We supply job shops that cut replacement gears in ones and tens, and they have asked us for a vertical gear hobbing machine. Their mechanics repair everything themselves, but can't service electronics beyond switches and relays.

1. Cut steel spur gears and helical gears to 20° of either hand, up to module 8, 450 mm outside diameter and 70 mm face.
2. Most work is under 380 mm diameter and 60 mm face. It must be loaded without taking the fixture off.
3. Cut every tooth count from 15 to 90.
4. Use the shops' hobs: 27 mm keyed bore, up to 140 mm diameter and 130 mm long. Their arbors have a Morse 5 shank. Allow at least 40 mm of hob shift to spread wear.
5. Hob speeds from 45 to 220 rpm, with 220 N m at the hob at about 125 rpm.
6. Feeds from 0.4 to 4 mm per turn of the work, stopping by themselves at the end of the cut. Return over 250 mm within 40 s.
7. Carry 250 kg on a table with 14 mm T-slots. Play in the table's drive must be adjustable in service.
8. Support the top of the work arbor with at least 1 kN.
9. Fit a floor space of 2.5 x 1.2 m with doors shut, and pass a 2.0 m doorway. The crane lifts 5 t.
10. Run from a 400 V, 16 A three-phase outlet.
11. Doors over the drive must stay locked until it has stopped.

We need 150 a year. The maker is a machine-tool builder. It has no permanent moulds for castings and no dedicated bevel-gear machine.

# The design

**What turns with what**

A hobbing machine stands or falls by one ratio: the table makes 1/z of a turn for each turn of a single-start hob. Separate servo drives would do this with few parts, but these shops couldn't repair them. So one motor drives hob, table and feed through gears, and the operator sets the ratios with change gears.

The heaviest cut asks 220 N m at 125 rpm. With a drive efficiency of 0.82, a 3 kW motor gives 3000 / 13.1 x 0.82 = 188 N m, which is too little. A 4 kW motor gives 250 N m. On a 140 mm hob, 220 N m is 3.1 kN at the teeth.

**Which part moves**

The work axis is vertical. A 450 x 70 blank weighs about 87 kg, and on a horizontal spindle it would hang from its arbor while being clamped. Here it rests on its seat.

For depth, either the column or the table can travel. Three shafts rise from the bed into the column: the hob drive, the index drive and the feed screw. If the column moved, all three would need sliding joints in the bed. I move the table on a saddle instead, and its worm slides along one splined index shaft. The saddle gives centre distances of 30 to 320 mm. A 450 gear of module 8 with a 140 hob needs 225 + 70 - 18 = 277 at full depth, and 295 to stand clear.

The tailstock stands on the saddle, so its centre stays over the table. A slotted beam ties it to the column. The cut pushes work and hob apart with about 3.1 x tan 20° = 1.1 kN, and the clamped beam lets both uprights share that. The price is one more clamp to loosen at each radial setting.

**The hob's drive**

Belts of 115/165, bevels of 21/42, a three-step sliding cluster, a change pair and a mitre pair feed the vertical shaft. Two more mitre pairs and an 18/72 spur pair follow. Cluster and change pair together give nine speeds from 39 to 249 rpm.

I put the 4:1 reduction last, in the head. The module 4 mitres have a mean radius of 34 mm. Carrying 250 N m they would see 7.3 kN at the teeth; carrying a quarter of it they see 1.8 kN. The mitres are 20MnCr5, case hardened, with straight teeth that can be milled.

A 410 mm flywheel on the vertical shaft smooths the interrupted cut. Its rim of about 23 kg stores 1.1 kJ at 125 rpm of the hob, but only a tenth of that at 39 rpm.

The shops' 27 mm bore fixes the arbor. Held only at the spindle, it would stand 96 mm out from its collar to the middle of the hob and bend 3140 x 96³ / (3 x 210,000 x 26,090) = 0.17 mm. So I add an outboard bearing. With the separating force, the cut loads the arbor with 3.34 kN. At the far end of the shift the hob's middle lies 162 mm from the spindle's front bearing and 182 mm from the outboard one, which carries 3340 x 162 / 344 = 1570 N. Counting only the 22 mm core under the keyseat, that is about 270 MPa in bending, and 330 with the torque. The arbor is therefore 42CrMo4, hardened and tempered.

The spindle runs in two taper roller bearings in a quill, which a rack and pinion shifts by 50 mm. The head's pinion is 82 mm wide, so the 30 mm bull gear stays in mesh throughout.

**Index, helix and feed**

The table carries a bronze wheel of 72 teeth, module 5. The fixed gears are chosen so that the index change gears come to 24/z. Twenty-seven sizes of gear from 24 to 96 teeth include a multiple of every prime up to 47. For larger primes I set a nearby ratio, and a bevel differential adds the rest.

The same differential makes the helix. It is driven from the feed screw, whose lead is 3π mm. Pi then cancels, and the lead gears come to 9 sin β / m for a single-start hob, whatever the tooth count. Prime counts over 50 are right only while that screw stays geared to the feed, so the table can't dwell with the feed stopped.

For play, I could move the worm toward the wheel, but that spoils the contact in a throated wheel. Instead the worm's two flanks have leads 1% longer and 1% shorter. Each millimetre of axial shift, set by two ground washers, takes up 0.02 mm. I start at 0.05 mm, which is 0.06 mm at the rim of a 450 gear.

I limit the table to 7.8 rpm, where the 70 mm worm rubs at 2.1 m/s. A 15-tooth gear must then run below 117 rpm at the hob, so the operator takes the 99 rpm step. Nothing enforces this, so a plate beside the change gears must give the highest hob speed for each tooth count.

The feed is taken from the index shaft, so it is in millimetres per table turn. Change pairs from 24/96 to 72/48 and a three-step cluster give 0.35 to 4.6 mm. The 96 gear reaches 98 mm below its shaft, so the cover leaves 103 mm there. With only 87 mm, 36/84 would be the slowest pair and 0.6 mm the finest feed. The 96 also covers the end of the feed worm shaft, 84 mm from its own, and passes it by only 0.5 mm. A washer or screw head there would foul it, so the fastening of the rapid pulley has to be worked out. A second 24 and a second 96 must come loose with the machine, because index trains use them too, as 64/60 x 24/96 does for 90 teeth. They aren't in the model yet. A separate 1.1 kW motor returns the slide at 532 mm/min. The screw's lead angle is 4.7°, so it holds the slide if friction stays above 0.08, which is to be tested with the screw oiled.

**Loading the work**

The tailstock slide stands 215 mm from the table's axis, so only blanks under 430 mm pass it. With the tailstock fully raised, its arm leaves 65 mm over the arbor's top for the outer part of a blank, so one of 380 x 60 goes on level. An arbor 15 mm longer would leave 50 mm, and that blank would have to be tilted by about 5° to pass. Everyday blanks sit on two of the arbor's four 58 mm sleeves. A 450 blank doesn't pass the slide. It is clamped above the first sleeve off the machine and slung in with its fixture, under the slide.

Swivelling lowers the head's drive end for one hand of helix. At 20° plus 4° for the hob's lead angle, it hangs 328 sin 24° + 122 cos 24° = 245 mm below the hob's axis over the table's edge. Blanks on two sleeves start 259 mm above the table, which leaves 14 mm of overrun. Module 8 needs about 8 mm. A 450 gear sits lower, but the table then stands 277 mm back and the drive end hangs beside it. Steeper gears of that hand must be clamped higher.

**Making and building it**

Bed, column, saddle, tailstock column, slide and head are GJL-300. At 150 a year, without permanent moulds, full-mould casting suits them: a foam pattern needs no draft and allows closed, ribbed boxes. They still need windows to let the sand out, and pads where the portal mill cuts. The bed's and column's ways are hardened and ground; saddle and slide are scraped to them. Table, beam and gear plates are sand cast. Round caps and bearing cups are turned from continuous-cast bar. Change gears and cluster gears are C45, hobbed and induction hardened. The doors and the covers over belts and feed gears are 2 mm sheet, laser cut and folded.

Motors, pumps, cylinders, bearings, belts and switchgear are bought.

The bed gets its shafts and gearboxes first. The column is built aside with slide, feed screw and index shaft, then lowered on; a lead-in in the bed guides the screw's foot bearing. The upper vertical shaft drops in from above. Saddle and table slide onto the ways and the splined shaft. Head, fixture, tailstock, beam and guards follow.

**Check against the brief**

1. Gear size and helix: met in geometry. A 450 blank clears the tailstock column by 37 mm. Surface and accuracy at module 8 are to be tested.
2. Everyday loading: met. A blank of 60 mm face passes under the raised arm with 65 - 60 = 5 mm to spare.
3. Tooth counts: met, except that the trains for primes over 50, with their lead gears for each feed, have still to be worked out and tabled.
4. Hobs: met. The spindle has a Morse 5 socket. Whether the shops' own arbors suit its 45 mm driving slot, M20 drawbar and 22 mm outboard bush is to be checked. The 164 mm between collar and nut takes a 130 mm hob with one 28 mm spacer and a 6 mm ring made for it. Shift is 50 mm. The arbor's 270 MPa reverses at every turn and leaves out the keyseat's notch, so its fatigue strength has to be worked out and then tested.
5. Speeds: 39 to 249 rpm, met from 32 teeth up. Below that the table's limit holds the hob to 198 rpm or less, and the buyer must be asked whether that will do. Torque: 250 N m by calculation; 220 N m needs a drive efficiency of 0.72, which is to be tested.
6. Feeds: 0.35 to 4.6 mm by the gears, met only once the rapid pulley has a fastening that clears the 96. Return: met, 250 mm takes 28 s. A trip dog's switch cuts the main motor, and the feed stops with it; how far the slide coasts is to be tested.
7. Table: met, with 14 mm T-slots. 250 kg and the tail centre's 1.75 kN put 0.09 MPa on the 45,700 mm² ring way, besides the table's own weight; oiled cast iron ways carry 0.5 MPa. Play is adjustable.
8. Top support: met. 20 bar on the ring face of a 40/22 piston gives 1.75 kN.
9. Space and lifting: met, about 2.2 x 1.03 m and 1.79 m high. I estimate 4,300 kg, to be weighed.
10. Supply: 8.8 + 2.7 + 2.7 + 0.4 A for the motors and 0.6 A for controls make 15.2 A, so met in running. The starting current is to be tested.
11. Doors: missed at the feed's change pair. The guard locks on the bed release 30 s after the drives are cut. Whether the flywheel has stopped by then at top speed is to be tested. The feed's change pair lies under a screwed cover without a lock. The cover comes off whenever that pair is changed, so it must become a door with a guard lock like the others. How it swings clear of the column's feet, and how the lock's cable reaches the cabinet, whose gland is full, have to be worked out. The flywheel turns uncovered on top of the column and needs a fixed cover. How that sits on the column's rounded edges and clears the crown and the flow indicator has to be worked out.

One point of repair stays open: the feed screw comes out only with the column lifted. The buyer must be asked whether the shops' mechanics can do that.

**A hob within reach**

The cutting zone is open in front, for easy loading, so a hand can reach the turning hob. It needs a sliding guard, locked until the hob has stopped, that keeps the main and rapid motors off while open but leaves the power pack on to raise the tailstock. How it clears the sling and the swivelled head has to be worked out.

The model that follows doesn't have this guard yet, nor the flywheel's cover or the hinges and lock of the feed gear cover. No machine may be released without all three.

design.py (build123d, millimetres) builds the pieces and their assembly, and ends with product, the parts list, where each made piece names the folder of its shop programs. Its other words: bodies: what moves as one, the first standing still; joins: how the copies of a body hold; joints: a tree, each at 0 in the pose drawn; stops: copies that meet at the end of a range; couples: gears, screws, belts and cables; followers: pushed along until they touch; springs: their two ends; cables: drawn only; order: each copy with the way it comes from, and how far; show: about six seconds of the product at work; slings: cloth or cord fast to two bodies; yearly: how many are made in a year; spec: the ratings, loads, sizes and flows of such a product; drives: what moves each axis; tools: tool points with their payload; fills: oil, gas, sand, potting or vacuum in a vessel, not drawn. Part 1 of 13:

FILE: design.py
"""Vertical gear hobbing machine for work to 500 mm and module 8, set up for a 48-tooth spur gear.

Castings and sheet work are drawn about the machine's origin, the table axis on the floor.
Round pieces are drawn along their own z axis.
"""

import math
from collections import defaultdict
from contextlib import contextmanager
from dataclasses import dataclass
from functools import cache

from build123d import *


X, Y, Z = Vector(1, 0, 0), Vector(0, 1, 0), Vector(0, 0, 1)
ORIGIN = (0, 0, 0)
ADD, CUT = Mode.ADD, Mode.SUBTRACT

# ---------------------------------------------------------------- sizes
PLAY, PRESS = 0.04, 0.015  # on the diameter of running and of pressed seats
SPLINE_PLAY, SPIGOT_PLAY = 0.12, 0.2  # on the flanks of a sliding spline, d10 in H11; on a cap's spigot, d11
END_PLAY, LEAD_IN, WHEEL_LEAD_IN, DRAFT, DEEP_DRAFT = 0.15, 0.6, 1.5, 2, 1.2
TICK_CUTTER = 1.5
WALL, SHEET, COVE = 25, 2, 3  # the last is the radius in the inside corners of castings

# Bed
BED_X, BED_Y, BED_WALL = (-830, 1125), 410, 30
BED_NOSE_R, BED_CORNER_R = 150, 30
FLOOR_Z, DECK_Z, RIM_Z = (25, 55), (490, 515), 535
WAY_X, WAY_Y, WAY_Z = (-755, 475), (170, 230), (610, 645)
PEDESTAL_Y = 200
SEAT_Z = 620  # the column stands here
INNER_WALL_Y, PLATE_Y, MIDDLE_WALL_Y = (-280, -255), (-305, -280), (-100, -70)
TANK_WALL_X, LOCKER_WALL_X = -455, -155
RIBS_X = (-11, 299, 461, 641)
INPUT_RIB_X = (895, 925)
END_WALL_X = (BED_X[1] - 48, BED_X[1])  # where it is thickened round its openings
ROOM_R, BOSS_R, CUP_WINDOW, SEAT_BOSS = 10, 52, 43, 20
CORE_WINDOW_Y, CORE_WINDOW_Z = (160, 340), (130, 300)
INDEX_OPENING, SPEED_OPENING = ((-110, 340), (96, 425)), ((642, 880), (212, 438))  # x and z in the inner wall
INDEX_PLATE, SPEED_PLATE = ((-145, 375), (78, 462)), ((612, 885), (180, 465))
PLATE_SEAT_Y, BOSS_Y, PIVOT_D = -283, -325, 100  # the bearings' shoulder in the gear plates, the face of their bosses
LEDGE_Z, TROUGH_Y, SCUPPERS_X = 630, 148, (-660, -100)
DAM_X, CHIP_PORTS_X, CHIP_FALL = (50, 70), ((90, 240), (280, 430)), 105
RISER_FACE_Z = SEAT_Z - 2
INDEX_BAY_X, SPEED_BAY_X, BAY_Z = (-430, 388), (572, 888), (72, 468)
DOOR_X, SPEED_DOOR_X, DOOR_Z = (-452, 408), (550, 896), (50, 485)
DOOR_SPLIT_X, DOOR_DEPTH, SPEED_DOOR_DEPTH, DOOR_SWING = -8, 35, 55, 110
HINGE_Y, HINGE_Z, HINGE_OFFSET = -432, (105, 380), 9
PULL_OFFSET, PULL_Z, PULL = 64, 255, (80, 40)
FRONT_POCKETS_X, REAR_POCKETS_X, POCKET_Z = ((-715, -525), (950, 1085)), ((-620, -480), (150, 290), (700, 840)), (30, 100)
LOUVRE_X, LOUVRE_Z, LOUVRE_COVER, LOUVRE_COVER_R = (-233, 868), 290, (440, 340), 12
LEFT_DOOR_X, RIGHT_DOOR_X = (DOOR_X[0], DOOR_SPLIT_X - 1.5), (DOOR_SPLIT_X + 1.5, DOOR_X[1])
HINGES_X = (DOOR_X[0] - HINGE_OFFSET, DOOR_X[1] + HINGE_OFFSET, SPEED_DOOR_X[1] + HINGE_OFFSET)
COCK_AT = (-25, 503)
CATCHES_X, INTERLOCKS_X, CATCH_Z, TONGUE_DROP = (-130, 115, 675), (-50, 35, 604), 475.5, 22  # over the bays, behind the doors
STRIKE_X, STRIKE_Z = (580, 700), (442, 477)
LOUVRE, LOUVRES_AT = (100, 14, 7), [(x, 28 * k) for x in (-90, 90) for k in range(-3, 4)]  # length, width, height
INDEX_OIL, SPEED_OIL = ((80, 135), (125, 400)), ((660, 240), (835, 420))  # x and z of sight glass and filler
INDEX_DRAIN = (60, 102)  # x and z, in the gear plate
DRAINS = [((700, PLATE_Y[1], 84), -Y), ((560, BED_Y, 66), Y), ((-720, BED_Y, 63), Y)]  # the last is the coolant tank's
TANK_EYE_AT = (-720, BED_Y, 340)
INTERLOCK_PORT = (592, PLATE_Y[1], 448)
OIL_BLOCKS = [((990, MIDDLE_WALL_Y[1], 410), Y), ((-150, MIDDLE_WALL_Y[1], 410), Y), ((130, MIDDLE_WALL_Y[0], 310), -Y)]  # the last feeds the differential
OIL_PORT = (40, MIDDLE_WALL_Y[0], 380)

# Saddle and table
SADDLE_X, SADDLE_Y, SADDLE_TOP = (-575, 305), 285, 680
HOUSING_TOP, RING_WAY_Z = 820, 815
TABLE_D, TABLE_Z, TABLE_BORE = 510, (828, 875), 80
TABLE_SLOTS, TABLE_SLOT_START, TABLE_ANGLE = 4, 70, -120
TABLE_RINGS_R, TABLE_RING_CUT = (160, 190, 220), (2, 0.5)  # to centre work by; their width and depth
PLUG_DEPTH = 14  # of the plug in the table's bore
RADIAL_RANGE, RADIAL_Z, RADIAL_D, RADIAL_PITCH = (-150, 140), 576, 30, 4
DIAL_D, DIAL_BOLT_D, DIAL_SPIGOT_D = 80, 66, 50
RADIAL_NUT_X = (-230, -150)
NUT_OIL_AT, NUT_OIL_DEPTH = (-215, SADDLE_Y, 662), SADDLE_Y + 6
RADIAL_END = 790  # from the end of the ways
RADIAL_BRACKET, RADIAL_JOURNAL, DIAL_LENGTH, DIAL_NUT_LENGTH = (-23, 30), (-24, 31), 32, 54  # along the screw
RADIAL_SQUARE, CRANK_SQUARE, RADIAL_NUT_D = (-158, -112), 17, 44
JOURNAL_Z, JOURNAL_R, BUSH_R, BUSH_FLANGE = (660, 708), (70, 73), 85, 4  # the table's conical bearing
BUSH_GROOVE, BUSH_OIL_HOLE = (154, 6), (5, 33)  # diameter and width; diameter and depth
RING_WAY_R, RING_OIL_AT, TABLE_HUB_R, TABLE_ROOM_R = (194, 234), (-40, 793), 168, (84, 114)
OIL_GROOVE, OIL_GROOVE_END, GIB_SHIM, GIB_LUG, GIB_THICK = (6, 1.5), 30, 6, 16, 14
OILER_X, OILER_Z, OIL_PANE = -488, 655, (88, 38)
CLAMP_X, CLAMP_Y, CLAMP_GAP, CLAMP_TURN = -415, 220, 0.25, 45
CLAMP_LEVER = (16, 41, 195, 24)  # rod, height, reach, bend
CLAMP_SCREW, CLAMP_SOCKET = [(16, 28), (13, 31), (30, 52)], (16.1, 35)  # diameter and end of thread, relief and head; bore and floor for the lever
FIXTURE_HEIGHT, FIXTURE_BOSS, FIXTURE_BOLT_R, WORK_SEAT_HEIGHT = 125, 30, 123, 18
WORK_ARBOR_D, WORK_ARBOR_TOP, CENTRE_HOLE = 30, 1352, 10
WORK_SLEEVES, WORK_SLEEVE_LENGTH = 4, 58  # each comes off under the raised tail centre

# Column
COLUMN_X, COLUMN_Y, COLUMN_TOP = (530, 1020), 215, 1662
BASE_X, BASE_Y, BASE_TOP = (480, 1075), (-255, 290), 830
GUIDE_X, GUIDE_Y, GUIDE_Z = (470, 500), (125, 190), (825, 1570)
MOUTH_Z, CROWN_Z = 965, 1682  # the opening between the ways starts at the first
SHELF_Z, PARTITION_X, COLUMN_RIBS_Z, FEED_ROOM_Z = (745, 790), (850, 872), (960, 1180, 1400), 805
CROSS_RIB_Y, CROSS_RIB_Z, CAM_LUG_Y = (-52, -32), (722, 820), (162, 184)  # they carry the tips of the control shafts
REAR_SEAT_Y, INDEX_SEAT_X, SCREW_TOP_Z, TOP_BEARING_Z = 258, 854, 1658, 1655  # where these bearings begin
GUIDE_NECK_Y, CROWN_X, CROWN_Y, TOP_BOSS_Z, TOP_LID_Z = 168, 630, 200, 1674, 1690
CAP_72, CAP_SPIGOT = (84, 92, 12, 56), 2  # square, screw circle, thickness, bore
INDEX_NOSE = (60, 80, 52)  # diameter and length of the nose on the index shaft's cap, and the seat of its seal
FEED_PLATE_X, FEED_PLATE_Y, FEED_PLATE_Z = (515, 878), (-265, -245), (624, 826)
FEED_PLATE_SEAT = ((52, 15), (42, 16))  # diameter and depth for the outer ring, and of the relief for the inner one
COLUMN_FEET = (((478, 520), (-252, -210)), ((440, 520), (288, 335)), ((1070, 1115), (-205, 290)), ((1076, 1115), (288, 335)))
TOP_LID, OIL_EYE_AT = ((805, 960), 90), (708, -COLUMN_Y, 1612)
MAIN_X = 715  # the vertical shaft
FLYWHEEL_D, FLYWHEEL_Z, FLYWHEEL_HUB_Z = 410, (1722, 1790), 1700
SCREW_X, SCREW_Y, SCREW_D, SCREW_LEAD, SCREW_DEPTH, SCREW_FLANK = 535, 85, 40, round(3 * math.pi, 3), 3.75, 15
FOLDING_COVER_X, FOLDS, COVER_CLOTH = (GUIDE_X[0] + 1, GUIDE_X[0] + 19), 12, 1  # between the ways, over the hob slide
BALANCE_Y, LUG_Z, SCREW_THREAD_Z = -90, (1385, 1435), (1150, 1600)
AXIAL_NUT_D, AXIAL_NUT_SPAN, BRACKET_PILOT, BARREL_Z = 58, 76, (110, 6), (-62, 104)  # the barrel from the swivel axis

# Hob slide and head
HOB_X, HOB_Z = 170, 1250
AXIAL_RANGE, SWIVEL_RANGE, SHIFT_RANGE = (-204, 96), (-186, 54), (-10, 40)
SLIDE_X, SLIDE_Y, SLIDE_Z = 430, 228, (1046, 1474)
SLIDE_OILER_X, SLIDE_OILER_Z, WIPER_SINK, SLIDE_GIB, GIB_HEAD, GIB_WASHER = 458, 1420, 12, 10, 7, 4
SLIDE_KEEPER = (22, 171)  # thickness, inner edge
VERNIER_ARC, VERNIER_STEP, VERNIER_LINE, VERNIER_SHEET = (63, 35), 1.9, (9, 0.3), 1  # start and sweep; ten steps span 19 degrees; length and width
DOG_RAIL, DOG_SLOT, DOG_THICK = (214, 12), (8.2, 15, 7, 194), 8  # half length, height; ISO 299 slot 8: throat, head room, its height, half length
DOGS_Z = ((1308, 1420), (1260, 1128))  # the dog that ends the cut and the one that ends the travel: down, and up
DOG_LANDS, DOG_REACH = {"Trip dog": (-5, 5), "End dog": (-84, 5)}, 32  # the end dog holds the switch until the slide is at its stop
RING_X, RING_D = 398, 450
SPIGOT_X, SPIGOT_D, PILOT_D, SWIVEL_SEAL = (372, 390), 206, 150, 212  # the worm wheel sits on the smaller step
SWIVEL_WORM_WAY, WORM_TIP, WORM_BUSH = (Y + Z).normalized(), (-55, -35), (115, 135)  # along the worm
SWIVEL_WORM_SEAT = ((16, WORM_TIP[0]), (28.5, WORM_TIP[1]), (30, WORM_BUSH[0] - 3))  # diameter and floor of each step
SWIVEL_PLATE_X, SWIVEL_PLATE_D, SWIVEL_TONGUE, T_SLOT_R, SWIVEL_STOP_R = 360, 396, 24, 160, 125
HEAD_FLANGE_X, HEAD_FLANGE_D, SWIVEL_NUT_ANGLE = 320, 356, 16
HEAD_FACE_X, HEAD_Y, HEAD_HALF, DRIVE_HALF, CRADLE_LENGTH, PILOT_RECESS = 180, (-265, 328), 90, 86, 170, 4
QUILL_D, QUILL_Y, NOSE_Y = 115, (123, 340), 110
NOSE_D, NOSE_BEARING_Y, DRIVE_SLOT, QUILL_SEAL = 70, 135, (45, 14), (110, 174)  # DIN 2201 slot: width, depth; the O-ring's bore and place
NOSE_RECESS = 50  # clears the socket's mouth for the grinding wheel and the plug gauge
PINION_BEARING_Y, RACK_GAPS, GEAR_COVER_DEPTH, GEAR_COVER_WALL = 297, range(-11, 6), (97, 140), 7
PINION_SHIM, MITRE_ROOM_D = 3, 86.5
SHIFT_PINION_Y, QUILL_CLAMP_Y, QUILL_SLOT = 245, 285, (12.1, 5)
OUTBOARD_D, OUTBOARD_Y, STRIP_Y, STRIP_TOE, STRIP_TOE_R, LEDGE_EDGE = 120, (-216, -140), -180, 36, 8, 49
OUTBOARD_OILER = (OUTBOARD_D / 2 - 2, 0, OUTBOARD_Y[1] - 17)  # on its spot face; the arbor's journal lies under it at every shift
HOB_D, HOB_LENGTH, HOB_BORE, HOB_MODULE = 80, 80, 27, 3
HOB_Y = tuple((side * HOB_LENGTH - sum(SHIFT_RANGE)) / 2 for side in (-1, 1))  # at half shift the hob's middle faces the work's axis
SPACER_LENGTH, SPINDLE_END_Y, ARBOR_DRIVER_D, HOB_KEY = 28, 455, 63, (HOB_BORE, sum(HOB_Y) / 2, 63, 1)
ARBOR_NUT_Y, ARBOR_COLLAR_Y = HOB_Y[0] - SPACER_LENGTH, HOB_Y[1] + 2 * SPACER_LENGTH
SPINDLE_TAIL_D, SPINDLE_TAIL_Y = 40, 386  # the tail runs out through a seal, so that the drawbar lies dry
TAIL_PASSAGE, TAIL_SEAL = 52, (62, 432)  # in the gear cover: the hole for the tail; outside and floor of the lip seal round it
NOZZLE_AT, HEAD_EYE_AT = (230, 128, HOB_Z + HEAD_HALF), (278, HEAD_Y[0], HOB_Z)
HEAD_TONGUE = ((95, 150), (250, 110))  # y and half height of the flange where it runs out toward the drive end
GEAR_COVER_JOINT = Plane((0, HEAD_Y[1], 2 * HOB_Z), X, Y)
MORSE_5, MORSE_3 = (44.399, 0.05263, 129.5), (23.825, 0.0502, 70)  # ISO 296: gauge diameter, taper, length

# Tailstock and beam
TAIL_FOOT_X, TAIL_FOOT_Y, TAIL_FOOT_Z = (-575, -295), 200, (750, 792)
# z, back, front, half width, corner radius
TAIL_ROWS = ((792, -575, -325, 165, 22), (860, -573, -342, 142, 24), (1000, -568, -352, 127, 26), (1300, -557, -356, 117, 26), (1610, -545, -366, 108, 26))
TAIL_WALL = 20
TAIL_WAY_X, TAIL_WAY_Y, TAIL_NECK_Y, TAIL_WAY_Z = (-290, -262), 70, 50, 1003
TAIL_SLIDE_X, TAIL_SLIDE_Y, TAIL_SLIDE_Z = -215, 95, (1187, 1500)
TAIL_FACE_Z, TAIL_RANGE = 1425, (-170, 80)
TAIL_CYLINDER_X, TAIL_LUG_Z, TAIL_LUG_D, TAIL_LUG_SEAT = -475, (1440, 1470), 40, 32
TAIL_BARREL, TAIL_PORTS_Z, TAIL_PORT_REACH = 350, (24, 322), 38  # the cylinder
TAIL_GIB, TAIL_OILWAY_Y, TAIL_ARM_Z = 6, -35, (1337, TAIL_SLIDE_Z[1] - 2)
TAIL_CLAMP = (-322, -TAIL_SLIDE_Y, 1415)
BEAM_X, BEAM_Y, BEAM_Z, BEAM_PAD_Z, BEAM_STUD_X = (-670, 460), 75, (1610, 1688), 1708, -422
BEAM_STUD_LENGTH, BEAM_STUD_DEPTH, BEAM_SLOT, BEAM_EDGE, BEAM_KNEE_X = 190, 30, 22, 10, -115
BEAM_FLANGE = (45, 128)  # thickness, half width
BEAM_PAD_X, BEAM_PAD_Y, BEAM_PAD_FOOT_X = (-590, -232), 56, (-610, -150)

# Transmission
SPEED_Z, OUTPUT_Z, CLUSTER_X, INPUT_Y, MOTOR_Y = 291, 390, 820, -15, 230
CLUSTER_Y, CLUSTER_PITCH, CLUSTER_RING = -198, 22, 2
BELT_X, MOTOR_PULLEY_D, INPUT_PULLEY_D = 1146, 115, 165
MOTOR_PLATE, MOTOR_PLATE_Y, MOTOR_PLATE_Z = 15, (MOTOR_Y - 150, MOTOR_Y + 150), (SPEED_Z - 155, SPEED_Z + 200)
MOTOR_TRAVEL, MOTOR_OPENING, MOTOR_RECESS = 20, 230, (256, 26)  # each way, to fit and to tighten the belts; for the motor's body; for its flange and screws: diameter, depth
MOTOR_BOX, RAPID_BOX, BOX_ROOM = (110, 180, 55), (90, 140, 60), 5  # terminal boxes: side, reach from the axis, distance behind the flange
END_LID, END_LID_RIM, END_LID_R, END_SEAT_X = 4, 16, 40, BED_X[1] - 30  # the lid lies sunk, so that the motor's flange slides over it
HOOD_X, HOOD_Y, HOOD_Z, HOOD_SHEET, HOOD_FLANGE = (757, 995), (92, BED_Y - BED_WALL), (158, 422), 3, 26
HOOD_ROOF_X = BED_X[1] - MOTOR_BOX[2] - MOTOR_BOX[0] - BOX_ROOM
LOW_Z, HIGH_Z, INDEX_X = 175, 375, 250
SCREW_FOOT_SEAT, BLIND_LEAD_IN = (SCREW_X, SCREW_Y, LOW_Z + BOSS_R + WALL), 6
SHIFT_ROD_D, SHIFT_ROD_Z, SHIFT_ROD_Y = 20, SPEED_Z + 80, (-354, -36)
DETENT_Y, DETENT_BALL, DETENT_GROOVE = sum(PLATE_Y) / 2, 8, 3
DETENT_X = CLUSTER_X + SHIFT_ROD_D / 2 - DETENT_GROOVE + DETENT_BALL / math.sqrt(2)
DETENT_SPRING, CRANK_SPRING = (1.4, 7.6, 14, 40), (1, 14, 4, 28)  # wire, outside, coils, free length
CAGE_Y, CAGE_HALF, CAGE_PINION_X, LEAD_X = -185, 52.2, 142, -60
CAGE_D, CAGE_SPIGOT, CAGE_FLANGE, CAGE_HUB_LENGTH, CAGE_BUSH = 140, (106, 3), 12, 67, (36, 46, 3)  # the bush: outside, flange, its height
PLANET_PIN_D, PLANET_FLANGE, CAGE_POCKET, CAGE_WINDOW, CAGE_OILWAY = 20, (38, 2), 43.1, 42, 37  # the last from a hub's inner face
CHANGE_Y, QUADRANT_THICK = (-335, -365), PLATE_Y[0] - BOSS_Y  # the shoulders of the two planes of change gears
CHANGE_WIDTH, CHANGE_BORE, CHANGE_WASHER, CAGE_BOLT_D = 25, 25, 6, 122
CHANGE_END, LOCK_ARM, PEG_COLLAR, PEG_FLATS = CHANGE_WIDTH + 25, 70, 10, (40, 36)
WORM_Y, WORM_Z, WORM_X, SHAFT_TUNNEL = 215, 735, (-130, 160), (45, SADDLE_X[1] + 216)
WORM_LUGS_X, WORM_CAP_X, WORM_LUG, WORM_FLANGE_Y, WORM_SPLINE_LENGTH = ((-139, -104), (132, 170)), 163, 54, (SADDLE_Y + 1, SADDLE_Y + 15), 80
SADDLE_OIL_BLOCK, WORM_OIL_AT = ((62, WORM_FLANGE_Y[1], 796), Y), (-10, 777)
WORM_OVERFLOW_AT, WORM_DRAIN_AT, WORM_WASHER = (-75, 720), (105, 686), 4  # the overflow sets the bath's level
SEAL_SLEEVE_X, TUNNEL_SEAL = (174, 198.2, 202, 218), (40, 62, 198, 215)  # the sleeve's steps; the seal's bore and outside, floor and mouth of its seat
FEED_Z, FEED_WORM_X, FEED_CLUSTER_X, TAKE_OFF_X = 675, 595, 679, 799
FEED_SHAFTS_X = (FEED_WORM_X, FEED_CLUSTER_X, TAKE_OFF_X)
FEED_CLUSTER_Y, FEED_CLUSTER_PITCH, FEED_CHANGE_Y, FEED_COVER_DEPTH = -175, 18, 326, 95
FORK_REACH, FORK_WIDTH, COLLAR_D, COLLAR_WIDTH = 70, 10, 56, 18
CAM_D, CAM_BALL, CAM_FORK_HUB, FEED_DETENT_R = 32, 10, (-FORK_WIDTH / 2, 19), 15
LEVER_Z = FEED_Z + FORK_REACH
CLUTCH_Y, CLUTCH_THROW, DOG_RING, DOG_HEIGHT, DOG_PLAY, SHIFTER_LEAD = 123, 8, (54, 36), 6, 1.5, 80
CLUTCH_SENSOR = (PARTITION_X[1], 130, FEED_Z + 7)
RAPID_X, RAPID_Z, RAPID_FACE_Y, RAPID_BELT_Y, RAPID_PULLEY_D = 974, 704, 278, 298, 63
RAPID_PLATE, RAPID_TRAVEL = ((-112, 84), (-138, 100)), (-12, 16)  # in x and z from the motor's axis; how far it slides to fit and to tighten the belt
RAPID_OPENING, RAPID_FLANGE_ROOM, RAPID_LIFT = 176, 144, Vector(-8, 0, 14)  # the motor is lifted so far to come out through the wall
RAPID_BAY, RAPID_WALL = (1099, -20), 20  # x and y of the corner of its bay on the column

# Sheet work and fittings
GUARD_X, GUARD_Y, GUARD_Z = (-828, 480), (300, 385, 560), (572, 650, 1148)
BELT_COVER_X, BELT_COVER_Z = 1290, (132, 508)
CABINET_X, CABINET_Y, CABINET_Z = (1020, 1170), 213, (842, 1445)
CABINET = Plane((CABINET_X[0], 0, sum(CABINET_Z) / 2), Y, X)
CABINET_DOOR_DEPTH, HINGE_LUG = 20, (360 - DOOR_SWING) / 2
FEED_COVER_X, FEED_COVER_Z = (522, 1060), (570, 803)  # clears the change gear of 96
FEED_LEVER, TAIL_LEVER = 190, 115
CONTROL_X, CONTROL_Y, CONTROL_Z = (565, 975), (-332, -300), (900, 1005, 1210)
GAUGE = (893, CONTROL_Y[1], 1086)
ISOLATOR = (1072, -CABINET_Y, 1385)
LAMP_BASE, LAMP_ELBOW, LAMP_NECK = (680, -COLUMN_Y, 1366), (880, -266, 1597), (280, -430, 1575)
LAMP_AIM = Vector(10, 94, -48)
PANEL, PANEL_SPACER = (180, 290, 3), 10  # half width, half height, thickness
RAIL = (35, 27, 7.5, 1, 330)  # EN 60715: width, hat, height, sheet; length
# Height on the panel: what stands on that rail, from the operator's side.
RAIL_ROWS = {195: ["Motor breaker"] * 4 + ["Circuit breaker"] * 4 + ["Safety relay"], 70: ["Contactor"] * 6, -215: ["Terminal strip"] * 4}
# Width, height, depth, terminals on each side
RAIL_DEVICES = {"Motor breaker": (45, 90, 75, 3), "Circuit breaker": (18, 82, 70, 1), "Safety relay": (22.5, 99, 95, 5), "Contactor": (45, 78, 86, 5),
                "Terminal strip": (62, 48, 42, 10)}
DUCT, DUCT_ROWS, LOOM = (300, 25, 40), (262, 127, 9, -262), 165  # length, width, height; heights on the panel; the wires go from row to row here
DUCT_SLOT, DUCT_PITCH = 10, 15
EARTH_STUDS = [((1105, 192, CABINET_Z[0] + SHEET), Z), ((CABINET_X[1] - SHEET, 165, 990), -X)]  # in the cabinet and in its door
CABINET_LOCK, LOCK_REACH, LOCK_STRIKE = (CABINET_X[1], 43 - CABINET_Y, sum(CABINET_Z) / 2), 36, 3
BOX_RAIL = Plane((sum(CONTROL_X) / 2, -COLUMN_Y - 8, 1136), X, -Y)
TRANSFORMER_AT, CABLE_PORT_AT, CABLE_PORT_D = (-85, -75), (90, -90), 50  # on the panel
FIELD_CABLES, MULTIPLE_GLAND = (12, 11, 10, 10, 13, 7, 8, 8, 4), (60, 34, 15)  # the diameters of those that leave by it; its gland: across flats, height, thread
CABLE_PORT = CABINET.from_local_coords(CABLE_PORT_AT)
MAINS_GLAND, MAINS_PLUG = (1122, 140, CABINET_Z[0]), (940, 500, 31)  # the plug lies on the floor behind the bed
CONTROL_PORT, DECK_PORT = (770, -COLUMN_Y, 1100), (962, -40, DECK_Z[1])
BALANCE_PORT = (BASE_X[0], 245, 788)
HOSE_PORTS = {"coolant": (225, 350), "feed": (-335, 340), "return": (-375, 340), "balance": (410, 355), "oil": (365, 340), "overflow": (-80, 355)}  # in the deck
POWER_PACK, COOLANT_PUMP, SUCTION_PORT = (-265, 222, FLOOR_Z[1]), (-385, 5, FLOOR_Z[1] + 70), (TANK_WALL_X, 5, 440)

# Standard parts
PITCH = {4: 0.7, 5: 0.8, 6: 1, 8: 1.25, 10: 1.5, 12: 1.75, 16: 2, 20: 2.5, 24: 3}
CLEARANCE = {4: 4.5, 5: 5.5, 6: 6.6, 8: 9, 10: 11, 12: 13.5, 16: 17.5, 20: 22}
CAP_HEAD = {4: (7, 3), 5: (8.5, 4), 6: (10, 5), 8: (13, 6), 10: (16, 8), 12: (18, 10), 16: (24, 14), 20: (30, 17)}  # head, key
BUTTON_HEAD = {4: (7.6, 2.2, 2.5), 5: (9.5, 2.75, 3), 6: (10.5, 3.3, 4)}  # head, height, key
NUT = {8: (13, 6.8), 10: (16, 8.4), 12: (18, 10.8), 16: (24, 14.8), 20: (30, 18), 24: (36, 21.5)}  # across flats, height
BEARING = {"6205": (25, 52, 15), "6206": (30, 62, 16), "6207": (35, 72, 17), "6208": (40, 80, 18), "6306": (30, 72, 19),
           "6308": (40, 90, 23), "6010": (50, 80, 16), "7207": (35, 72, 17), "7210": (50, 90, 20), "32012": (60, 95, 23)}
KEY = {7: (7, 5, 2.8), 8: (7, 4, 3.3)}  # DIN 138 for the hob and DIN 6885, by width: height, depth in the shaft, in the hub
KEY_LENGTHS = (14, 18, 22, 28)
THRUST_BEARING = (25, 42, 11)  # 51105
LOCK_NUT = {35: (52, 45, 9, 5), 50: (68, 61, 13, 6)}  # series KMK: outside, face, height, locking screw
O_RING, O_RING_GROOVE = 3, (4, 2.4)  # cord; width and depth
STUD_NIPPLE, GREASE_GROOVE = (5, 7), (6, 0.75)  # thread and its depth; width and depth
CIRCLIP = {20: (19, 1.2), 25: (23.9, 1.2), 30: (28.6, 1.5), 32: (30.3, 1.5), 40: (37.5, 1.75), 45: (42.5, 1.75), 50: (47, 2)}  # DIN 471: groove, thickness
BORE_CLIP = {52: (55, 2), 62: (65, 2), 72: (75, 2.5), 80: (83.5, 2.5), 90: (92.8, 2)}  # DIN 472; the last is of the light series SB
CLIP_PLAY, SEAL_WIDTH, END_WASHER = 0.1, 10, 5
CUPS = {"6206": (72, 78, 88, 6), "6208": (90, 96, 110, 8)}  # by bearing: outside, square flange, screw circle, screw
CUP_FLANGE, CUP_NOSE, CUP_SINK = 6, 14, 3  # a nose takes a lip seal; the bearing lies so far under the wall's face
MAIN_SPLINE, SMALL_SPLINE = (6, 33, 38, 10), (6, 26, 32, 6)  # GB 1144, ISO 14: teeth, root, outside, width
SPEED_SPLINE, SPINDLE_SPLINE, SPLINE_PILOT = (6, 23, 28, 6), (6, 54, 60, 14), 8  # ISO 14, GB 1144; the bull gear is centred on a plain land
SPA, SPZ = (11, 2.75, 13.75, 15, 10), (8.5, 2, 11, 12, 8)  # ISO 4183: datum width, rim over it, depth, pitch, belt height
T_SLOT, SWIVEL_SLOT = (14, 23, 15, 25), (18, 30, 14, 26)  # ISO 299: throat, head room, lip, depth
PRESSURE_ANGLE, BACKLASH = 20, 0.05  # each tooth is thinned by this part of a module


@dataclass(frozen=True)
class Gear:
    """A spur gear; with mate, a bevel gear whose back lies length from its apex; with d, a worm of that pitch diameter."""
    name: str
    module: float
    teeth: int
    width: float
    bore: float
    length: float = 0
    hub: float = 0
    mate: int = 0
    d: float = 0
    helix: float = 0
    eased: bool = False  # the ends of teeth that slide into mesh are chamfered
    spline: tuple = ()  # in place of a keyway
    worm: "Gear" = None  # a throated wheel wraps round this worm
    thinned: float = BACKLASH
    duplex: float = 0  # the leads of a worm's two flanks are longer and shorter by this part
    twin: bool = False  # it has two keys, opposite each other

    @property
    def face(self):
        """From a bevel gear's apex to the front of its hub."""
        return math.ceil(heel_point(self, -1.6 * self.module)[1] * bevel_cone(self)[1])

    @property
    def stub(self):
        """From a bevel gear's apex to the end of its shaft."""
        return self.face + 0.5

    @property
    def seat(self):
        """Where the bore begins and ends."""
        return (self.face, self.length) if self.mate else span(self.width / 2) if self.d else (0, self.length or self.width)

    @property
    def radius(self):
        return (self.d or self.module * self.teeth) / 2

    @property
    def lead_angle(self):
        return math.degrees(math.atan(self.module * self.teeth / self.d))


MAIN_MITRE = Gear("Main mitre gear", 4, 20, 16, 30, 65, 50, mate=20, twin=True)
MITRE_SHANK = MAIN_MITRE.bore + 2 * PRESS  # the gear is warmed to go on, and its fit alone carries the running torque
SLIDING_MITRE = Gear("Sliding mitre gear", 4, 20, 16, 0, 60, 60, mate=20)
INDEX_MITRE = Gear("Index mitre gear", 3, 22, 13, 25, 52, 42, mate=22)
PLANET = Gear("Planet gear", 3, 22, 13, 25, 41, 42, mate=22)
INPUT_PINION = Gear("Input bevel pinion", 3, 21, 20, 25, 78, 42, mate=42)
INPUT_WHEEL = Gear("Input bevel wheel", 3, 42, 20, 25, 55, 42, mate=21, twin=True)
BRANCH_PINION = Gear("Branch bevel pinion", 3, 21, 13, 25, 60, 42, mate=28)
BRANCH_WHEEL = Gear("Branch bevel wheel", 3, 28, 13, 25, 52, 42, mate=21)
SLEEVE_D = 45
SPEED_SLIDERS = {z: Gear(f"Sliding speed gear {z}", 3, z, 20, SLEEVE_D, eased=True) for z in (27, 35, 31)}
SPEED_GEARS = {z: Gear(f"Speed gear {z}", 3, z, 20, 30, eased=True, twin=True) for z in (43, 35, 39)}
FEED_SLIDERS = {z: Gear(f"Sliding feed gear {z}", 2, z, 16, SLEEVE_D, eased=True) for z in (33, 49, 39)}
FEED_GEARS = {z: Gear(f"Feed gear {z}", 2, z, 16, 25, 24, 40, eased=True) for z in (51, 35, 45)}
SPEED_CHANGE = Gear("Speed change gear", 3, 33, CHANGE_WIDTH, SPEED_SPLINE[1] + 0.5, spline=SPEED_SPLINE)
SPEED_PAIR = {z: Gear(f"Speed change gear {z}", 3, z, CHANGE_WIDTH, SPEED_CHANGE.bore, spline=SPEED_SPLINE) for z in (22, 44)}
# The set indexes every count of teeth from 12 to 100; for the primes over 50 the differential adds the rest.
CHANGE_TEETH = (24, 30, 36, 40, 45, 48, 50, 54, 56, 58, 60, 62, 64, 65, 66, 68, 69, 70, 72, 74, 80, 82, 84, 86, 94, 95, 96)
CHANGE = {z: Gear(f"Change gear {z}", 2, z, CHANGE_WIDTH, CHANGE_BORE) for z in CHANGE_TEETH}
# x and z of each peg in the locker behind the left door, and the gears that are kept on it.
SPARE_GEARS = {(-310, 180): [*(CHANGE[z] for z in (96, 95, 94, 86, 84, 82, 74, 72, 70, 69)), SPEED_PAIR[44]],
               (-310, 370): [*(CHANGE[z] for z in (68, 66, 65, 64, 62, 58, 54, 45, 36, 30)), SPEED_PAIR[22]]}
PEG_STACK = PEG_COLLAR + CHANGE_WIDTH * max(map(len, SPARE_GEARS.values()))
HEAD_PINION = Gear("Pinion shaft", 3, 18, 82, 0)
BULL_GEAR = Gear("Bull gear", 3, 72, 30, SPINDLE_SPLINE[1] + 0.5, 32, 70, spline=SPINDLE_SPLINE)
SHIFT_PINION = Gear("Shift pinion", 1.5, 17, 50, 0)
CAGE_GEAR, CAGE_PINION = Gear("Cage gear", 2, 72, 20, 58), Gear("Cage pinion", 2, 36, 20, 30, CAGE_Y - CAGE_HALF - CAGE_FLANGE - PLATE_SEAT_Y, 40)
INDEX_WORM = Gear("Index worm", 5, 1, 80, 0, d=70, thinned=0.005, duplex=0.01)  # 0.05 of backlash; 0.02 less for each mm that it is shifted
FEED_WORM, TAKE_OFF_WORM = Gear("Feed worm", 3, 2, 50, 25, d=45), Gear("Take-off worm", 3, 1, 50, 25, d=45)
INDEX_WHEEL = Gear("Index wheel", 5, 72, 46, 260, worm=INDEX_WORM)
FEED_WHEEL = Gear("Feed worm wheel", 3, 25, 24, 30, worm=FEED_WORM)
TAKE_OFF_WHEEL = Gear("Take-off worm wheel", 3, 25, 24, 26, worm=TAKE_OFF_WORM)
SWIVEL_WORM = Gear("Swivel worm", 2, 1, 36, 0, d=22)
SWIVEL_WHEEL = Gear("Swivel wheel", 2, 100, 14, PILOT_D, SPIGOT_X[1] - SPIGOT_X[0], 190, helix=SWIVEL_WORM.lead_angle)
SWIVEL_PLATE = Plane((SWIVEL_PLATE_X, 0, HOB_Z), SWIVEL_WORM_WAY, X)
SWIVEL_MESH = Vector(0, SWIVEL_WHEEL.radius + SWIVEL_WORM.radius, SPIGOT_X[0] + SWIVEL_WHEEL.width / 2 - SWIVEL_PLATE_X)  # the worm's middle, in the plate
PINION_X = HOB_X + BULL_GEAR.radius + HEAD_PINION.radius
HEAD_PLUGS = [((PINION_X, 190, HOB_Z + side * DRIVE_HALF), Z * side) for side in (-1, 1)]  # to fill and drain
RACK_R = QUILL_D / 2 - 2 * SHIFT_PINION.module  # the pitch line of the rack on the quill
SHIFT_PINION_X = HOB_X + RACK_R + SHIFT_PINION.radius

# The stud of the index quadrant stands where the pairs 40/60 and 60/80 both mesh.
STUD_NEAR, STUD_FAR = CHANGE[40].radius + CHANGE[60].radius, CHANGE[60].radius + CHANGE[80].radius
QUADRANT_ANGLE = math.acos((STUD_FAR**2 + (HIGH_Z - LOW_Z) ** 2 - STUD_NEAR**2) / (2 * STUD_FAR * (HIGH_Z - LOW_Z)))
QUADRANT_WAY = Vector(math.sin(QUADRANT_ANGLE), 0, -math.cos(QUADRANT_ANGLE))
QUADRANT_LOCK_R, QUADRANT_LOCK_ANGLE, QUADRANT_SLOT = 90, -110, (80, 200)  # the slot takes two studs, the inner one for a reversing idler
QUADRANTS = [Plane((INDEX_X, PLATE_Y[0], HIGH_Z), QUADRANT_WAY, -Y), Plane((LEAD_X, PLATE_Y[0], LOW_Z), X.rotate(Axis.Y, -50), -Y)]  # for the index and for the lead
LEAD_GEARS = [CHANGE[z] for z in (48, 40, 50, 60)]  # driver, idler and the pair on the outer stud; without the idler the helix has the other hand
IDLER_REACH = LEAD_GEARS[0].radius + LEAD_GEARS[1].radius
STUDS = [[q.shift_origin(q.origin + q.x_dir * reach) for reach in reaches]
         for q, reaches in zip(QUADRANTS, ([STUD_FAR], [IDLER_REACH, IDLER_REACH + LEAD_GEARS[1].radius + LEAD_GEARS[2].radius]))]
# A pair of 120 teeth in all feeds the hob down. For climb hobbing an idler goes between a smaller pair, on a stud in one of two holes.
FEED_IDLER, CLIMB_PAIRS, FEED_IDLER_THREAD = Gear("Feed idler", 2, 36, CHANGE_WIDTH, 16), ((24, 56), (40, 40)), 18
FEED_IDLERS_AT = [(TAKE_OFF_X - along, BASE_Y[1], FEED_Z + math.sqrt(near**2 - along**2)) for pair in CLIMB_PAIRS
                  for near, far in [[CHANGE[z].radius + FEED_IDLER.radius for z in pair]]
                  for along in [(near**2 - far**2) / (2 * (TAKE_OFF_X - FEED_CLUSTER_X)) + (TAKE_OFF_X - FEED_CLUSTER_X) / 2]]
IDLER_JOURNAL = (FEED_CHANGE_Y - BASE_Y[1] - 0.1, FEED_CHANGE_Y - BASE_Y[1] + CHANGE_WIDTH + 0.1)  # along its stud
STUD_D, STUD_HEAD, STUD_JOURNAL = 14, 10, (PLATE_Y[0] - CHANGE_Y[0] - 0.1, PLATE_Y[0] - CHANGE_Y[1] + CHANGE_WIDTH + 0.1)
STUD_END, IDLER_STUD_END = STUD_JOURNAL[1] + 17, IDLER_JOURNAL[1] + 16
DESK_SLOPE = Vector(0, CONTROL_Y[1] - CONTROL_Y[0], CONTROL_Z[1] - CONTROL_Z[0])
DESK = Plane(Vector(sum(CONTROL_X) / 2, CONTROL_Y[0], CONTROL_Z[0]) + DESK_SLOPE / 2, X, X.cross(DESK_SLOPE))
BUTTONS, PILOTS = [(-150 + 51 * k, -12, 0) for k in range(7)], [(-20 + 82 * k, 24, 0) for k in range(2)]
DESK_DEVICES = ["Red button", "Green button", "Green button", "Green button", "Selector switch", "Stop button", "Selector switch", "Pilot lamp", "Pilot lamp"]
BELT_COVER = Plane((BELT_COVER_X, 0, sum(BELT_COVER_Z) / 2), Y, -X)
FEED_COVER = Plane((sum(FEED_COVER_X) / 2, BASE_Y[1] + FEED_COVER_DEPTH, sum(FEED_COVER_Z) / 2), X, -Y)


# ---------------------------------------------------------------- features, used inside a BuildPart
def span(size):
    """From and to; one number stands for as much to either side of zero."""
    return sorted(size) if isinstance(size, (tuple, list)) else (-size, size)


def polar(radius, angle):
    return radius * math.cos(math.radians(angle)), radius * math.sin(math.radians(angle))


def facing(at, way):
    """The plane at a point whose z runs along way; its x is level."""
    way = Vector(way).normalized()
    return Plane(Vector(at), X if abs(way.Z) > 0.999 else Z.cross(way), way)


CUTTERS = []


@contextmanager
def one_cut():
    """The holes and pockets within it are taken out of the piece together."""
    CUTTERS.append([])
    yield
    feature(CUTTERS.pop(), CUT)


def feature(solids, mode):
    if mode == CUT and CUTTERS:
        CUTTERS[-1] += solids
    elif solids:
        add(solids, mode=mode)


def block(xs, ys, zs, r=0, about=Axis.Z, mode=ADD):
    """A box between coordinates, its edges along one axis (None: all of them) rounded."""
    spans = [span(s) for s in (xs, ys, zs)]
    with BuildPart() as tool:
        with Locations(tuple(a for a, _ in spans)):
            Box(*(b - a for a, b in spans), align=Align.MIN)
        if r:
            fillet(tool.edges().filter_by(about) if about else tool.edges(), r)
    feature([tool.part], mode)


def outline(corners):
    """A sketch through corners (u, v) or (u, v, radius)."""
    if sum(a[0] * b[1] - a[1] * b[0] for a, b in zip(corners, corners[1:] + corners[:1])) < 0:
        corners = corners[::-1]
    with BuildSketch() as shape:
        Polygon(*(c[:2] for c in corners), align=None)
        for corner in corners:
            if len(corner) > 2:
                fillet(shape.vertices().sort_by_distance((*corner[:2], 0))[0], corner[2])
    return shape.sketch


def both_sides(corners):
    """Corners, and their mirror images across the u axis."""
    return corners + [(u, -v, *radius) for u, v, *radius in corners[::-1]]


def prism(shape, axis, reach, mode=ADD):
    """A sketch, or its corners, extruded along "x" (drawn in y, z), "y" (x, z) or "z" (x, y)."""
    shape, (a, b) = outline(shape) if isinstance(shape, list) else shape, span(reach)
    plane = {"x": Plane.YZ.offset(a), "y": Plane.XZ.offset(-b), "z": Plane.XY.offset(a)}[axis]
    feature([Solid.extrude(face, plane.z_dir * (b - a)) for face in (plane * shape).faces()], mode)


@cache
def solid_of_revolution(profile):
    return Solid.revolve((Plane.XZ * outline(list(profile))).face(), 360, Axis.Z)


def revolved(profile, at, way):
    """A profile of (radius, length) revolved about way, at one point or at a list of them."""
    return [facing(p, way) * solid_of_revolution(tuple(profile)) for p in (at if isinstance(at, list) else [at])]


def turned(profile, at=ORIGIN, way=Z, mode=ADD):
    feature(revolved(profile, at, way), mode)


def rod(d, at, way, length, mode=ADD):
    turned([(0, 0), (d / 2, 0), (d / 2, length), (0, length)], at, way, mode)


def bore(d, at, way, length):
    rod(d, at, way, length, CUT)


def ring(outer, inner, reach, at=ORIGIN, way=Z, mode=ADD):
    turned([(inner / 2, reach[0]), (outer / 2, reach[0]), (outer / 2, reach[1]), (inner / 2, reach[1])], at, way, mode)


def stepped(start, steps, edge=1):
    """A shaft along z from start, through steps of (diameter, end), chamfered at both ends and with a lead-in at each shoulder."""
    steps = [(d, end) for (d, end), (after, _) in zip(steps, [*steps[1:], (0, 0)]) if d != after]
    radii, ends = [0, *(d / 2 for d, _ in steps), 0], [start, *(end for _, end in steps)]
    profile = [(0, start)]
    for before, r, after, a, b in zip(radii, radii[1:], radii[2:], ends, ends[1:]):
        first, last = (edge if not other else min(LEAD_IN, edge) * (r - other > 1.4) for other in (before, after))
        profile += ([(r - first, a), (r, a + first)] if first else [(r, a)]) + ([(r, b - last), (r - last, b)] if last else [(r, b)])
    turned(profile + [(0, ends[-1])])


def seat(d, reach, edge=LEAD_IN):
    """A bore along z with a lead-in at both ends."""
    r, (a, b) = d / 2, reach
    turned([(0, a), (r + edge, a), (r, a + edge), (r, b - edge), (r + edge, b), (0, b)], mode=CUT)


def drafted(shape, plane, height, draft=DRAFT, r=0, mode=ADD):
    """A cast body or hollow that rises from a sketch on a plane; r rounds the edges of its far end."""
    with BuildPart() as body:
        extrude(plane * shape, height, taper=draft)
        if r:
            fillet(body.faces().sort_by(Axis(ORIGIN, plane.z_dir))[-1].edges(), r)
    add(body.part, mode=mode)


def coves(casting, plane, r=COVE):
    """Rounds the feet of all that stands on a casting's face."""
    fillet([edge for face in casting.faces().filter_by(plane) if abs(plane.to_local_coords(face.center()).Z) < 0.01 for wire in face.inner_wires() for edge in wire.edges()], r)


def patch(us, vs, r):
    """A rectangle between coordinates, with round corners."""
    (u0, u1), (v0, v1) = span(us), span(vs)
    return outline([(u0, v0, r), (u1, v0, r), (u1, v1, r), (u0, v1, r)])


def spanner_flats(across, reach):
    for side in (-1, 1):
        block(across, (side * across / 2, side * across), reach, mode=CUT)


def flats(across, sides, reach, mode=ADD):
    with BuildSketch() as shape:
        RegularPolygon(across / 2, sides, major_radius=False, rotation=45 * (sides == 4))
    prism(shape.sketch, "z", reach, mode)


def slot(centres, length, width, angle=0):
    with BuildSketch() as shape:
        with Locations(*centres):
            SlotOverall(length, width, rotation=angle)
    return shape.sketch


def arc_slot(centre, radius, start, sweep_angle, width):
    with BuildSketch() as shape:
        with BuildLine(mode=Mode.PRIVATE):
            arc = CenterArc(centre, radius, start, sweep_angle)
        SlotArc(arc, width)
    return shape.sketch


def sector(outer, inner, start, angle, reach):
    section = outline([(inner / 2, reach[0]), (outer / 2, reach[0]), (outer / 2, reach[1]), (inner / 2, reach[1])])
    revolve(Rot(0, 0, start) * (Plane.XZ * section), Axis.Z, angle)


def spline_shape(spline):
    """The broached bore; it centres on the flanks."""
    teeth, root, outside, width = spline
    with BuildSketch() as shape:
        with PolarLocations(outside / 2, teeth):
            Rectangle(outside / 2, width)
        Circle((root + 0.5) / 2)
        Circle((outside + 0.4) / 2, mode=Mode.INTERSECT)
    return shape.sketch


def spline_bore(spline, reach):
    prism(spline_shape(spline), "z", reach, CUT)


def flute_floor(spline):
    """How far from the axis the flat floor between two splines lies, and its width; its corners are on the root circle."""
    teeth, root, _, width = spline
    lean = math.pi / teeth
    height = round(root / 2 * math.cos(lean - math.asin(width / root)), 1)
    return height, (2 * height * math.sin(lean) - width + SPLINE_PLAY) / math.cos(lean)


def spline_flutes(spline, reach):
    """Flutes of full depth over reach; the cutter runs out beyond it."""
    teeth, (height, width) = spline[0], flute_floor(spline)
    floor = Plane.YZ.offset(height) * slot([(0, sum(reach) / 2)], reach[1] - reach[0] + width, width, 90)
    with BuildPart() as flute:
        extrude(floor, spline[2] / 2 + 2 - height, taper=-180 / teeth)
    with PolarLocations(0, teeth, 180 / teeth):
        add(flute.part, mode=CUT)


def key_width(d):
    return 7 if d == HOB_BORE else 8


def keyed_bore(d, reach, twin=False):
    floor = d / 2 + KEY[key_width(d)][2]
    with one_cut():
        seat(d, reach)
        block((-floor * twin, floor), key_width(d) / 2, reach, mode=CUT)


def keyseat(d, z, length, side=1):
    prism(slot([(0, z)], length, key_width(d), 90), "x", (side * (d / 2 - KEY[key_width(d)][1]), side * (d / 2 + 1)), CUT)


def bent_bar(d, points, radius):
    with BuildLine() as path:
        FilletPolyline(*points, radius=radius)
    with BuildSketch(facing(points[0], Vector(points[1]) - Vector(points[0]))) as section:
        Circle(d / 2)
    sweep(section.sketch, path.wire())


def folded(points, t=SHEET, r=SHEET):
    """The section of a bent sheet whose middle runs through points; r is the inside radius."""
    points = [Vector(p) for p in points]
    ways = [(b - a).normalized() for a, b in zip(points, points[1:])]
    sides = {1: [], -1: []}
    for point, before, after in zip(points, ways[:1] + ways, ways + ways[-1:]):
        mitre, turn = Z.cross(before + after) / (1 + before.dot(after)), before.cross(after).Z
        for side, corners in sides.items():
            corner = point + mitre * side * t / 2
            corners.append((corner.X, corner.Y) if abs(turn) < 1e-6 else (corner.X, corner.Y, r if turn * side > 0 else r + t))
    return outline(sides[1] + sides[-1][::-1])


def tray(width, height, depth, r=SHEET, flange=0):
    """A sheet on z = 0 with four sides bent up; those along x may end in outward flanges."""
    u, v, mid, bend = (width - SHEET) / 2, (height - SHEET) / 2, SHEET / 2, r + SHEET
    side = [(v, mid), (v, depth - mid), (v + flange, depth - mid)] if flange else [(v, mid), (v, depth)]
    prism(folded([(-a, b) for a, b in side[::-1]] + side, r=r), "x", width / 2 - bend)
    prism(folded([(-u, depth), (-u, mid), (u, mid), (u, depth)], r=r), "y", height / 2 - bend)
    for s in (-1, 1):
        block((s * (u - mid), s * (u + mid)), v - mid - 0.3, (bend, depth))
        block(u - mid, (s * (v - mid), s * (v + mid)), (bend, depth - bend * bool(flange)))


def flank(module, teeth, addendum=1):
    """Radius and half the tooth's angle at the root, the start of the flank's curve, about halfway up it and the tip of an involute tooth."""
    pitch_r, alpha = module * teeth / 2, math.radians(PRESSURE_ANGLE)
    base_r = pitch_r * math.cos(alpha)

    def half_angle(r):
        roll = math.acos(min(base_r / r, 1))
        return math.degrees((math.pi / 2 - BACKLASH) / teeth + math.tan(alpha) - alpha - math.tan(roll) + roll)

    root_r, tip_r = pitch_r - 1.25 * module, pitch_r + addendum * module
    low_r = base_r if base_r > root_r + 0.2 else root_r
    return [(r, half_angle(r)) for r in sorted({root_r, low_r, (low_r + tip_r) / 2 - 0.15 * module, tip_r})]


def toothed(sides):
    """A sketch from the points of flanks that follow each other round it."""
    edges = []
    for k, side in enumerate(sides):
        edges.append(Edge.make_three_point_arc(*side[-3:]))
        if len(side) > 3:
            edges.append(Edge.make_line(*side[:2]))
        end = 0 if k % 2 else -1
        edges.append(Edge.make_line(side[end], sides[(k + 1) % len(sides)][end]))
    face = Face(Wire.combine(edges)[0])
    return face if face.normal_at().Z > 0 else -face


def spur_teeth(gear, z=0):
    """Teeth from z upward, the first one on +x; those of a worm wheel lean right-handed."""
    shape = toothed([[polar(r, 360 * k / gear.teeth + side * a) for r, a in flank(gear.module, gear.teeth)] for k in range(gear.teeth) for side in (-1, 1)])
    twist = math.degrees(gear.width * math.tan(math.radians(gear.helix)) / gear.radius)
    if twist:
        loft([Pos(0, 0, z + gear.width * k) * Rot(0, 0, twist * (k - 0.5)) * shape for k in (0, 1)], ruled=True)
    else:
        prism(shape, "z", (z, z + gear.width))
    if gear.eased:
        tip, ease = gear.radius + gear.module, gear.module / 2
        with one_cut():
            for end, way in ((z, 1), (z + gear.width, -1)):
                turned([(tip - ease, end), (tip + ease, end), (tip + ease, end + 2 * way * ease)], mode=CUT)


def bevel_cone(gear):
    """The pitch cone's angle, and the scale of the teeth at the toe."""
    angle = math.atan2(gear.teeth, gear.mate)
    return angle, 1 - gear.width * math.sin(angle) / gear.radius

def heel_point(gear, height):
    angle = bevel_cone(gear)[0]
    return gear.radius + height * math.cos(angle), gear.radius / math.tan(angle) - height * math.sin(angle)


def bevel_blank(gear):
    """The turned section of a bevel gear, as (radius, height over the apex)."""
    angle, toe = bevel_cone(gear)
    tip, back = heel_point(gear, 0.95 * gear.module), heel_point(gear, -2.2 * gear.module)
    dish = tip[0] * toe - (gear.face - tip[1] * toe) / math.tan(angle)
    return [(0, gear.face), (dish, gear.face), (tip[0] * toe, tip[1] * toe), tip, back,
            (gear.hub / 2, back[1]), (gear.hub / 2, gear.length - 1.5), (gear.hub / 2 - 1.5, gear.length), (0, gear.length)]


def bevel_teeth(gear):
    """A straight bevel gear with its apex at the origin and its hub toward +z, the first tooth on +x."""
    angle, blank = bevel_cone(gear)[0], bevel_blank(gear)
    turned(blank)
    virtual = gear.teeth / math.cos(angle)

    def gap(z):
        sides = []
        for side in (-1, 1):
            points = [(heel_point(gear, r - gear.module * virtual / 2), 180 / gear.teeth - a / math.cos(angle)) for r, a in flank(gear.module, virtual, 1.2)]
            sides.append([polar(r * z / height, 180 / gear.teeth + side * a) for (r, height), a in points])
        return Pos(0, 0, z) * toothed(sides)

    ends = [gap(blank[2][1] - 1), gap(blank[4][1] - 0.5)]
    with BuildPart() as cutter:
        loft(ends, ruled=True)
    feature([Rot(0, 0, 360 * k / gear.teeth) * cutter.part for k in range(gear.teeth)], CUT)


def worm_groove(gear):
    """The section between two threads at the worm's middle, as (radius, length)."""
    half, slope = (math.pi / 4 + gear.thinned / 2) * gear.module, math.tan(math.radians(PRESSURE_ANGLE))
    low, high = -1.2 * gear.module, 1.15 * gear.module
    return [(gear.radius + h, side * (half + h * slope)) for h, side in ((low, -1), (high, -1), (high, 1), (low, 1))]


def worm_blank(gear):
    Cylinder(gear.radius + gear.module, gear.width, rotation=(0, 0, 45))


def worm_thread(gear):
    """A right-handed worm about its middle, with a thread on +x there. The thread of a duplex worm thickens toward -z."""
    pitch = math.pi * gear.module
    lead, turns = pitch * gear.teeth, math.ceil(gear.width / 2 / pitch)
    worm_blank(gear)
    if gear.duplex:
        for k in range(-turns - 1, turns + 1):
            add(duplex_groove(gear, k + 0.5), mode=CUT)
        return
    section = Plane.XZ * outline(worm_groove(gear))
    with BuildPart(mode=Mode.PRIVATE) as groove:
        sweep(section, Edge.make_helix(lead, lead, gear.radius), is_frenet=True)
    for k in range(-turns - gear.teeth, turns + 1):
        add(Pos(0, 0, (k + 0.5) * pitch) * groove.part, mode=CUT)


def duplex_groove(gear, start):
    """One turn of the groove, from start pitches along the worm; each flank follows its own lead."""
    pitch, turn, rails = math.pi * gear.module, [k / 36 for k in range(37)], []
    for r, z in worm_groove(gear):
        lead = pitch * (1 + math.copysign(gear.duplex, z))
        points = [Vector(*polar(r, 360 * t), z + lead * (start + t) + pitch * gear.duplex / 2) for t in turn]
        rails.append(Edge.make_spline(points, [Vector(0, 2 * math.pi * r, lead)] * 2, parameters=turn, scale=False))
    ends = [Face(Wire.make_polygon([rail @ end for rail in rails])) for end in (0, 1)]
    return Solid(Shell([*ends, *(Face.make_surface_from_curves(a, b) for a, b in zip(rails, rails[1:] + rails[:1]))])).fix()


def wheel_rim(gear):
    """The throat of a worm wheel's blank as three points (radius, length) of an arc, and its outside radius."""
    throat, outside = gear.worm.radius - gear.module, gear.radius + 1.5 * gear.module
    half = math.sqrt(throat**2 - (gear.radius + gear.worm.radius - outside) ** 2)
    return [(outside, gear.width / 2 - half), (gear.radius + gear.module, gear.width / 2), (outside, gear.width / 2 + half)], outside


def wheel_blank(gear):
    throat, outside = wheel_rim(gear)
    with BuildSketch(Plane.XZ) as section:
        with BuildLine():
            Polyline(throat[0], (outside, 0), (0, 0), (0, gear.width), (outside, gear.width), throat[2])
            ThreePointArc(*throat)
        make_face()
    revolve(section.sketch, Axis.Z)
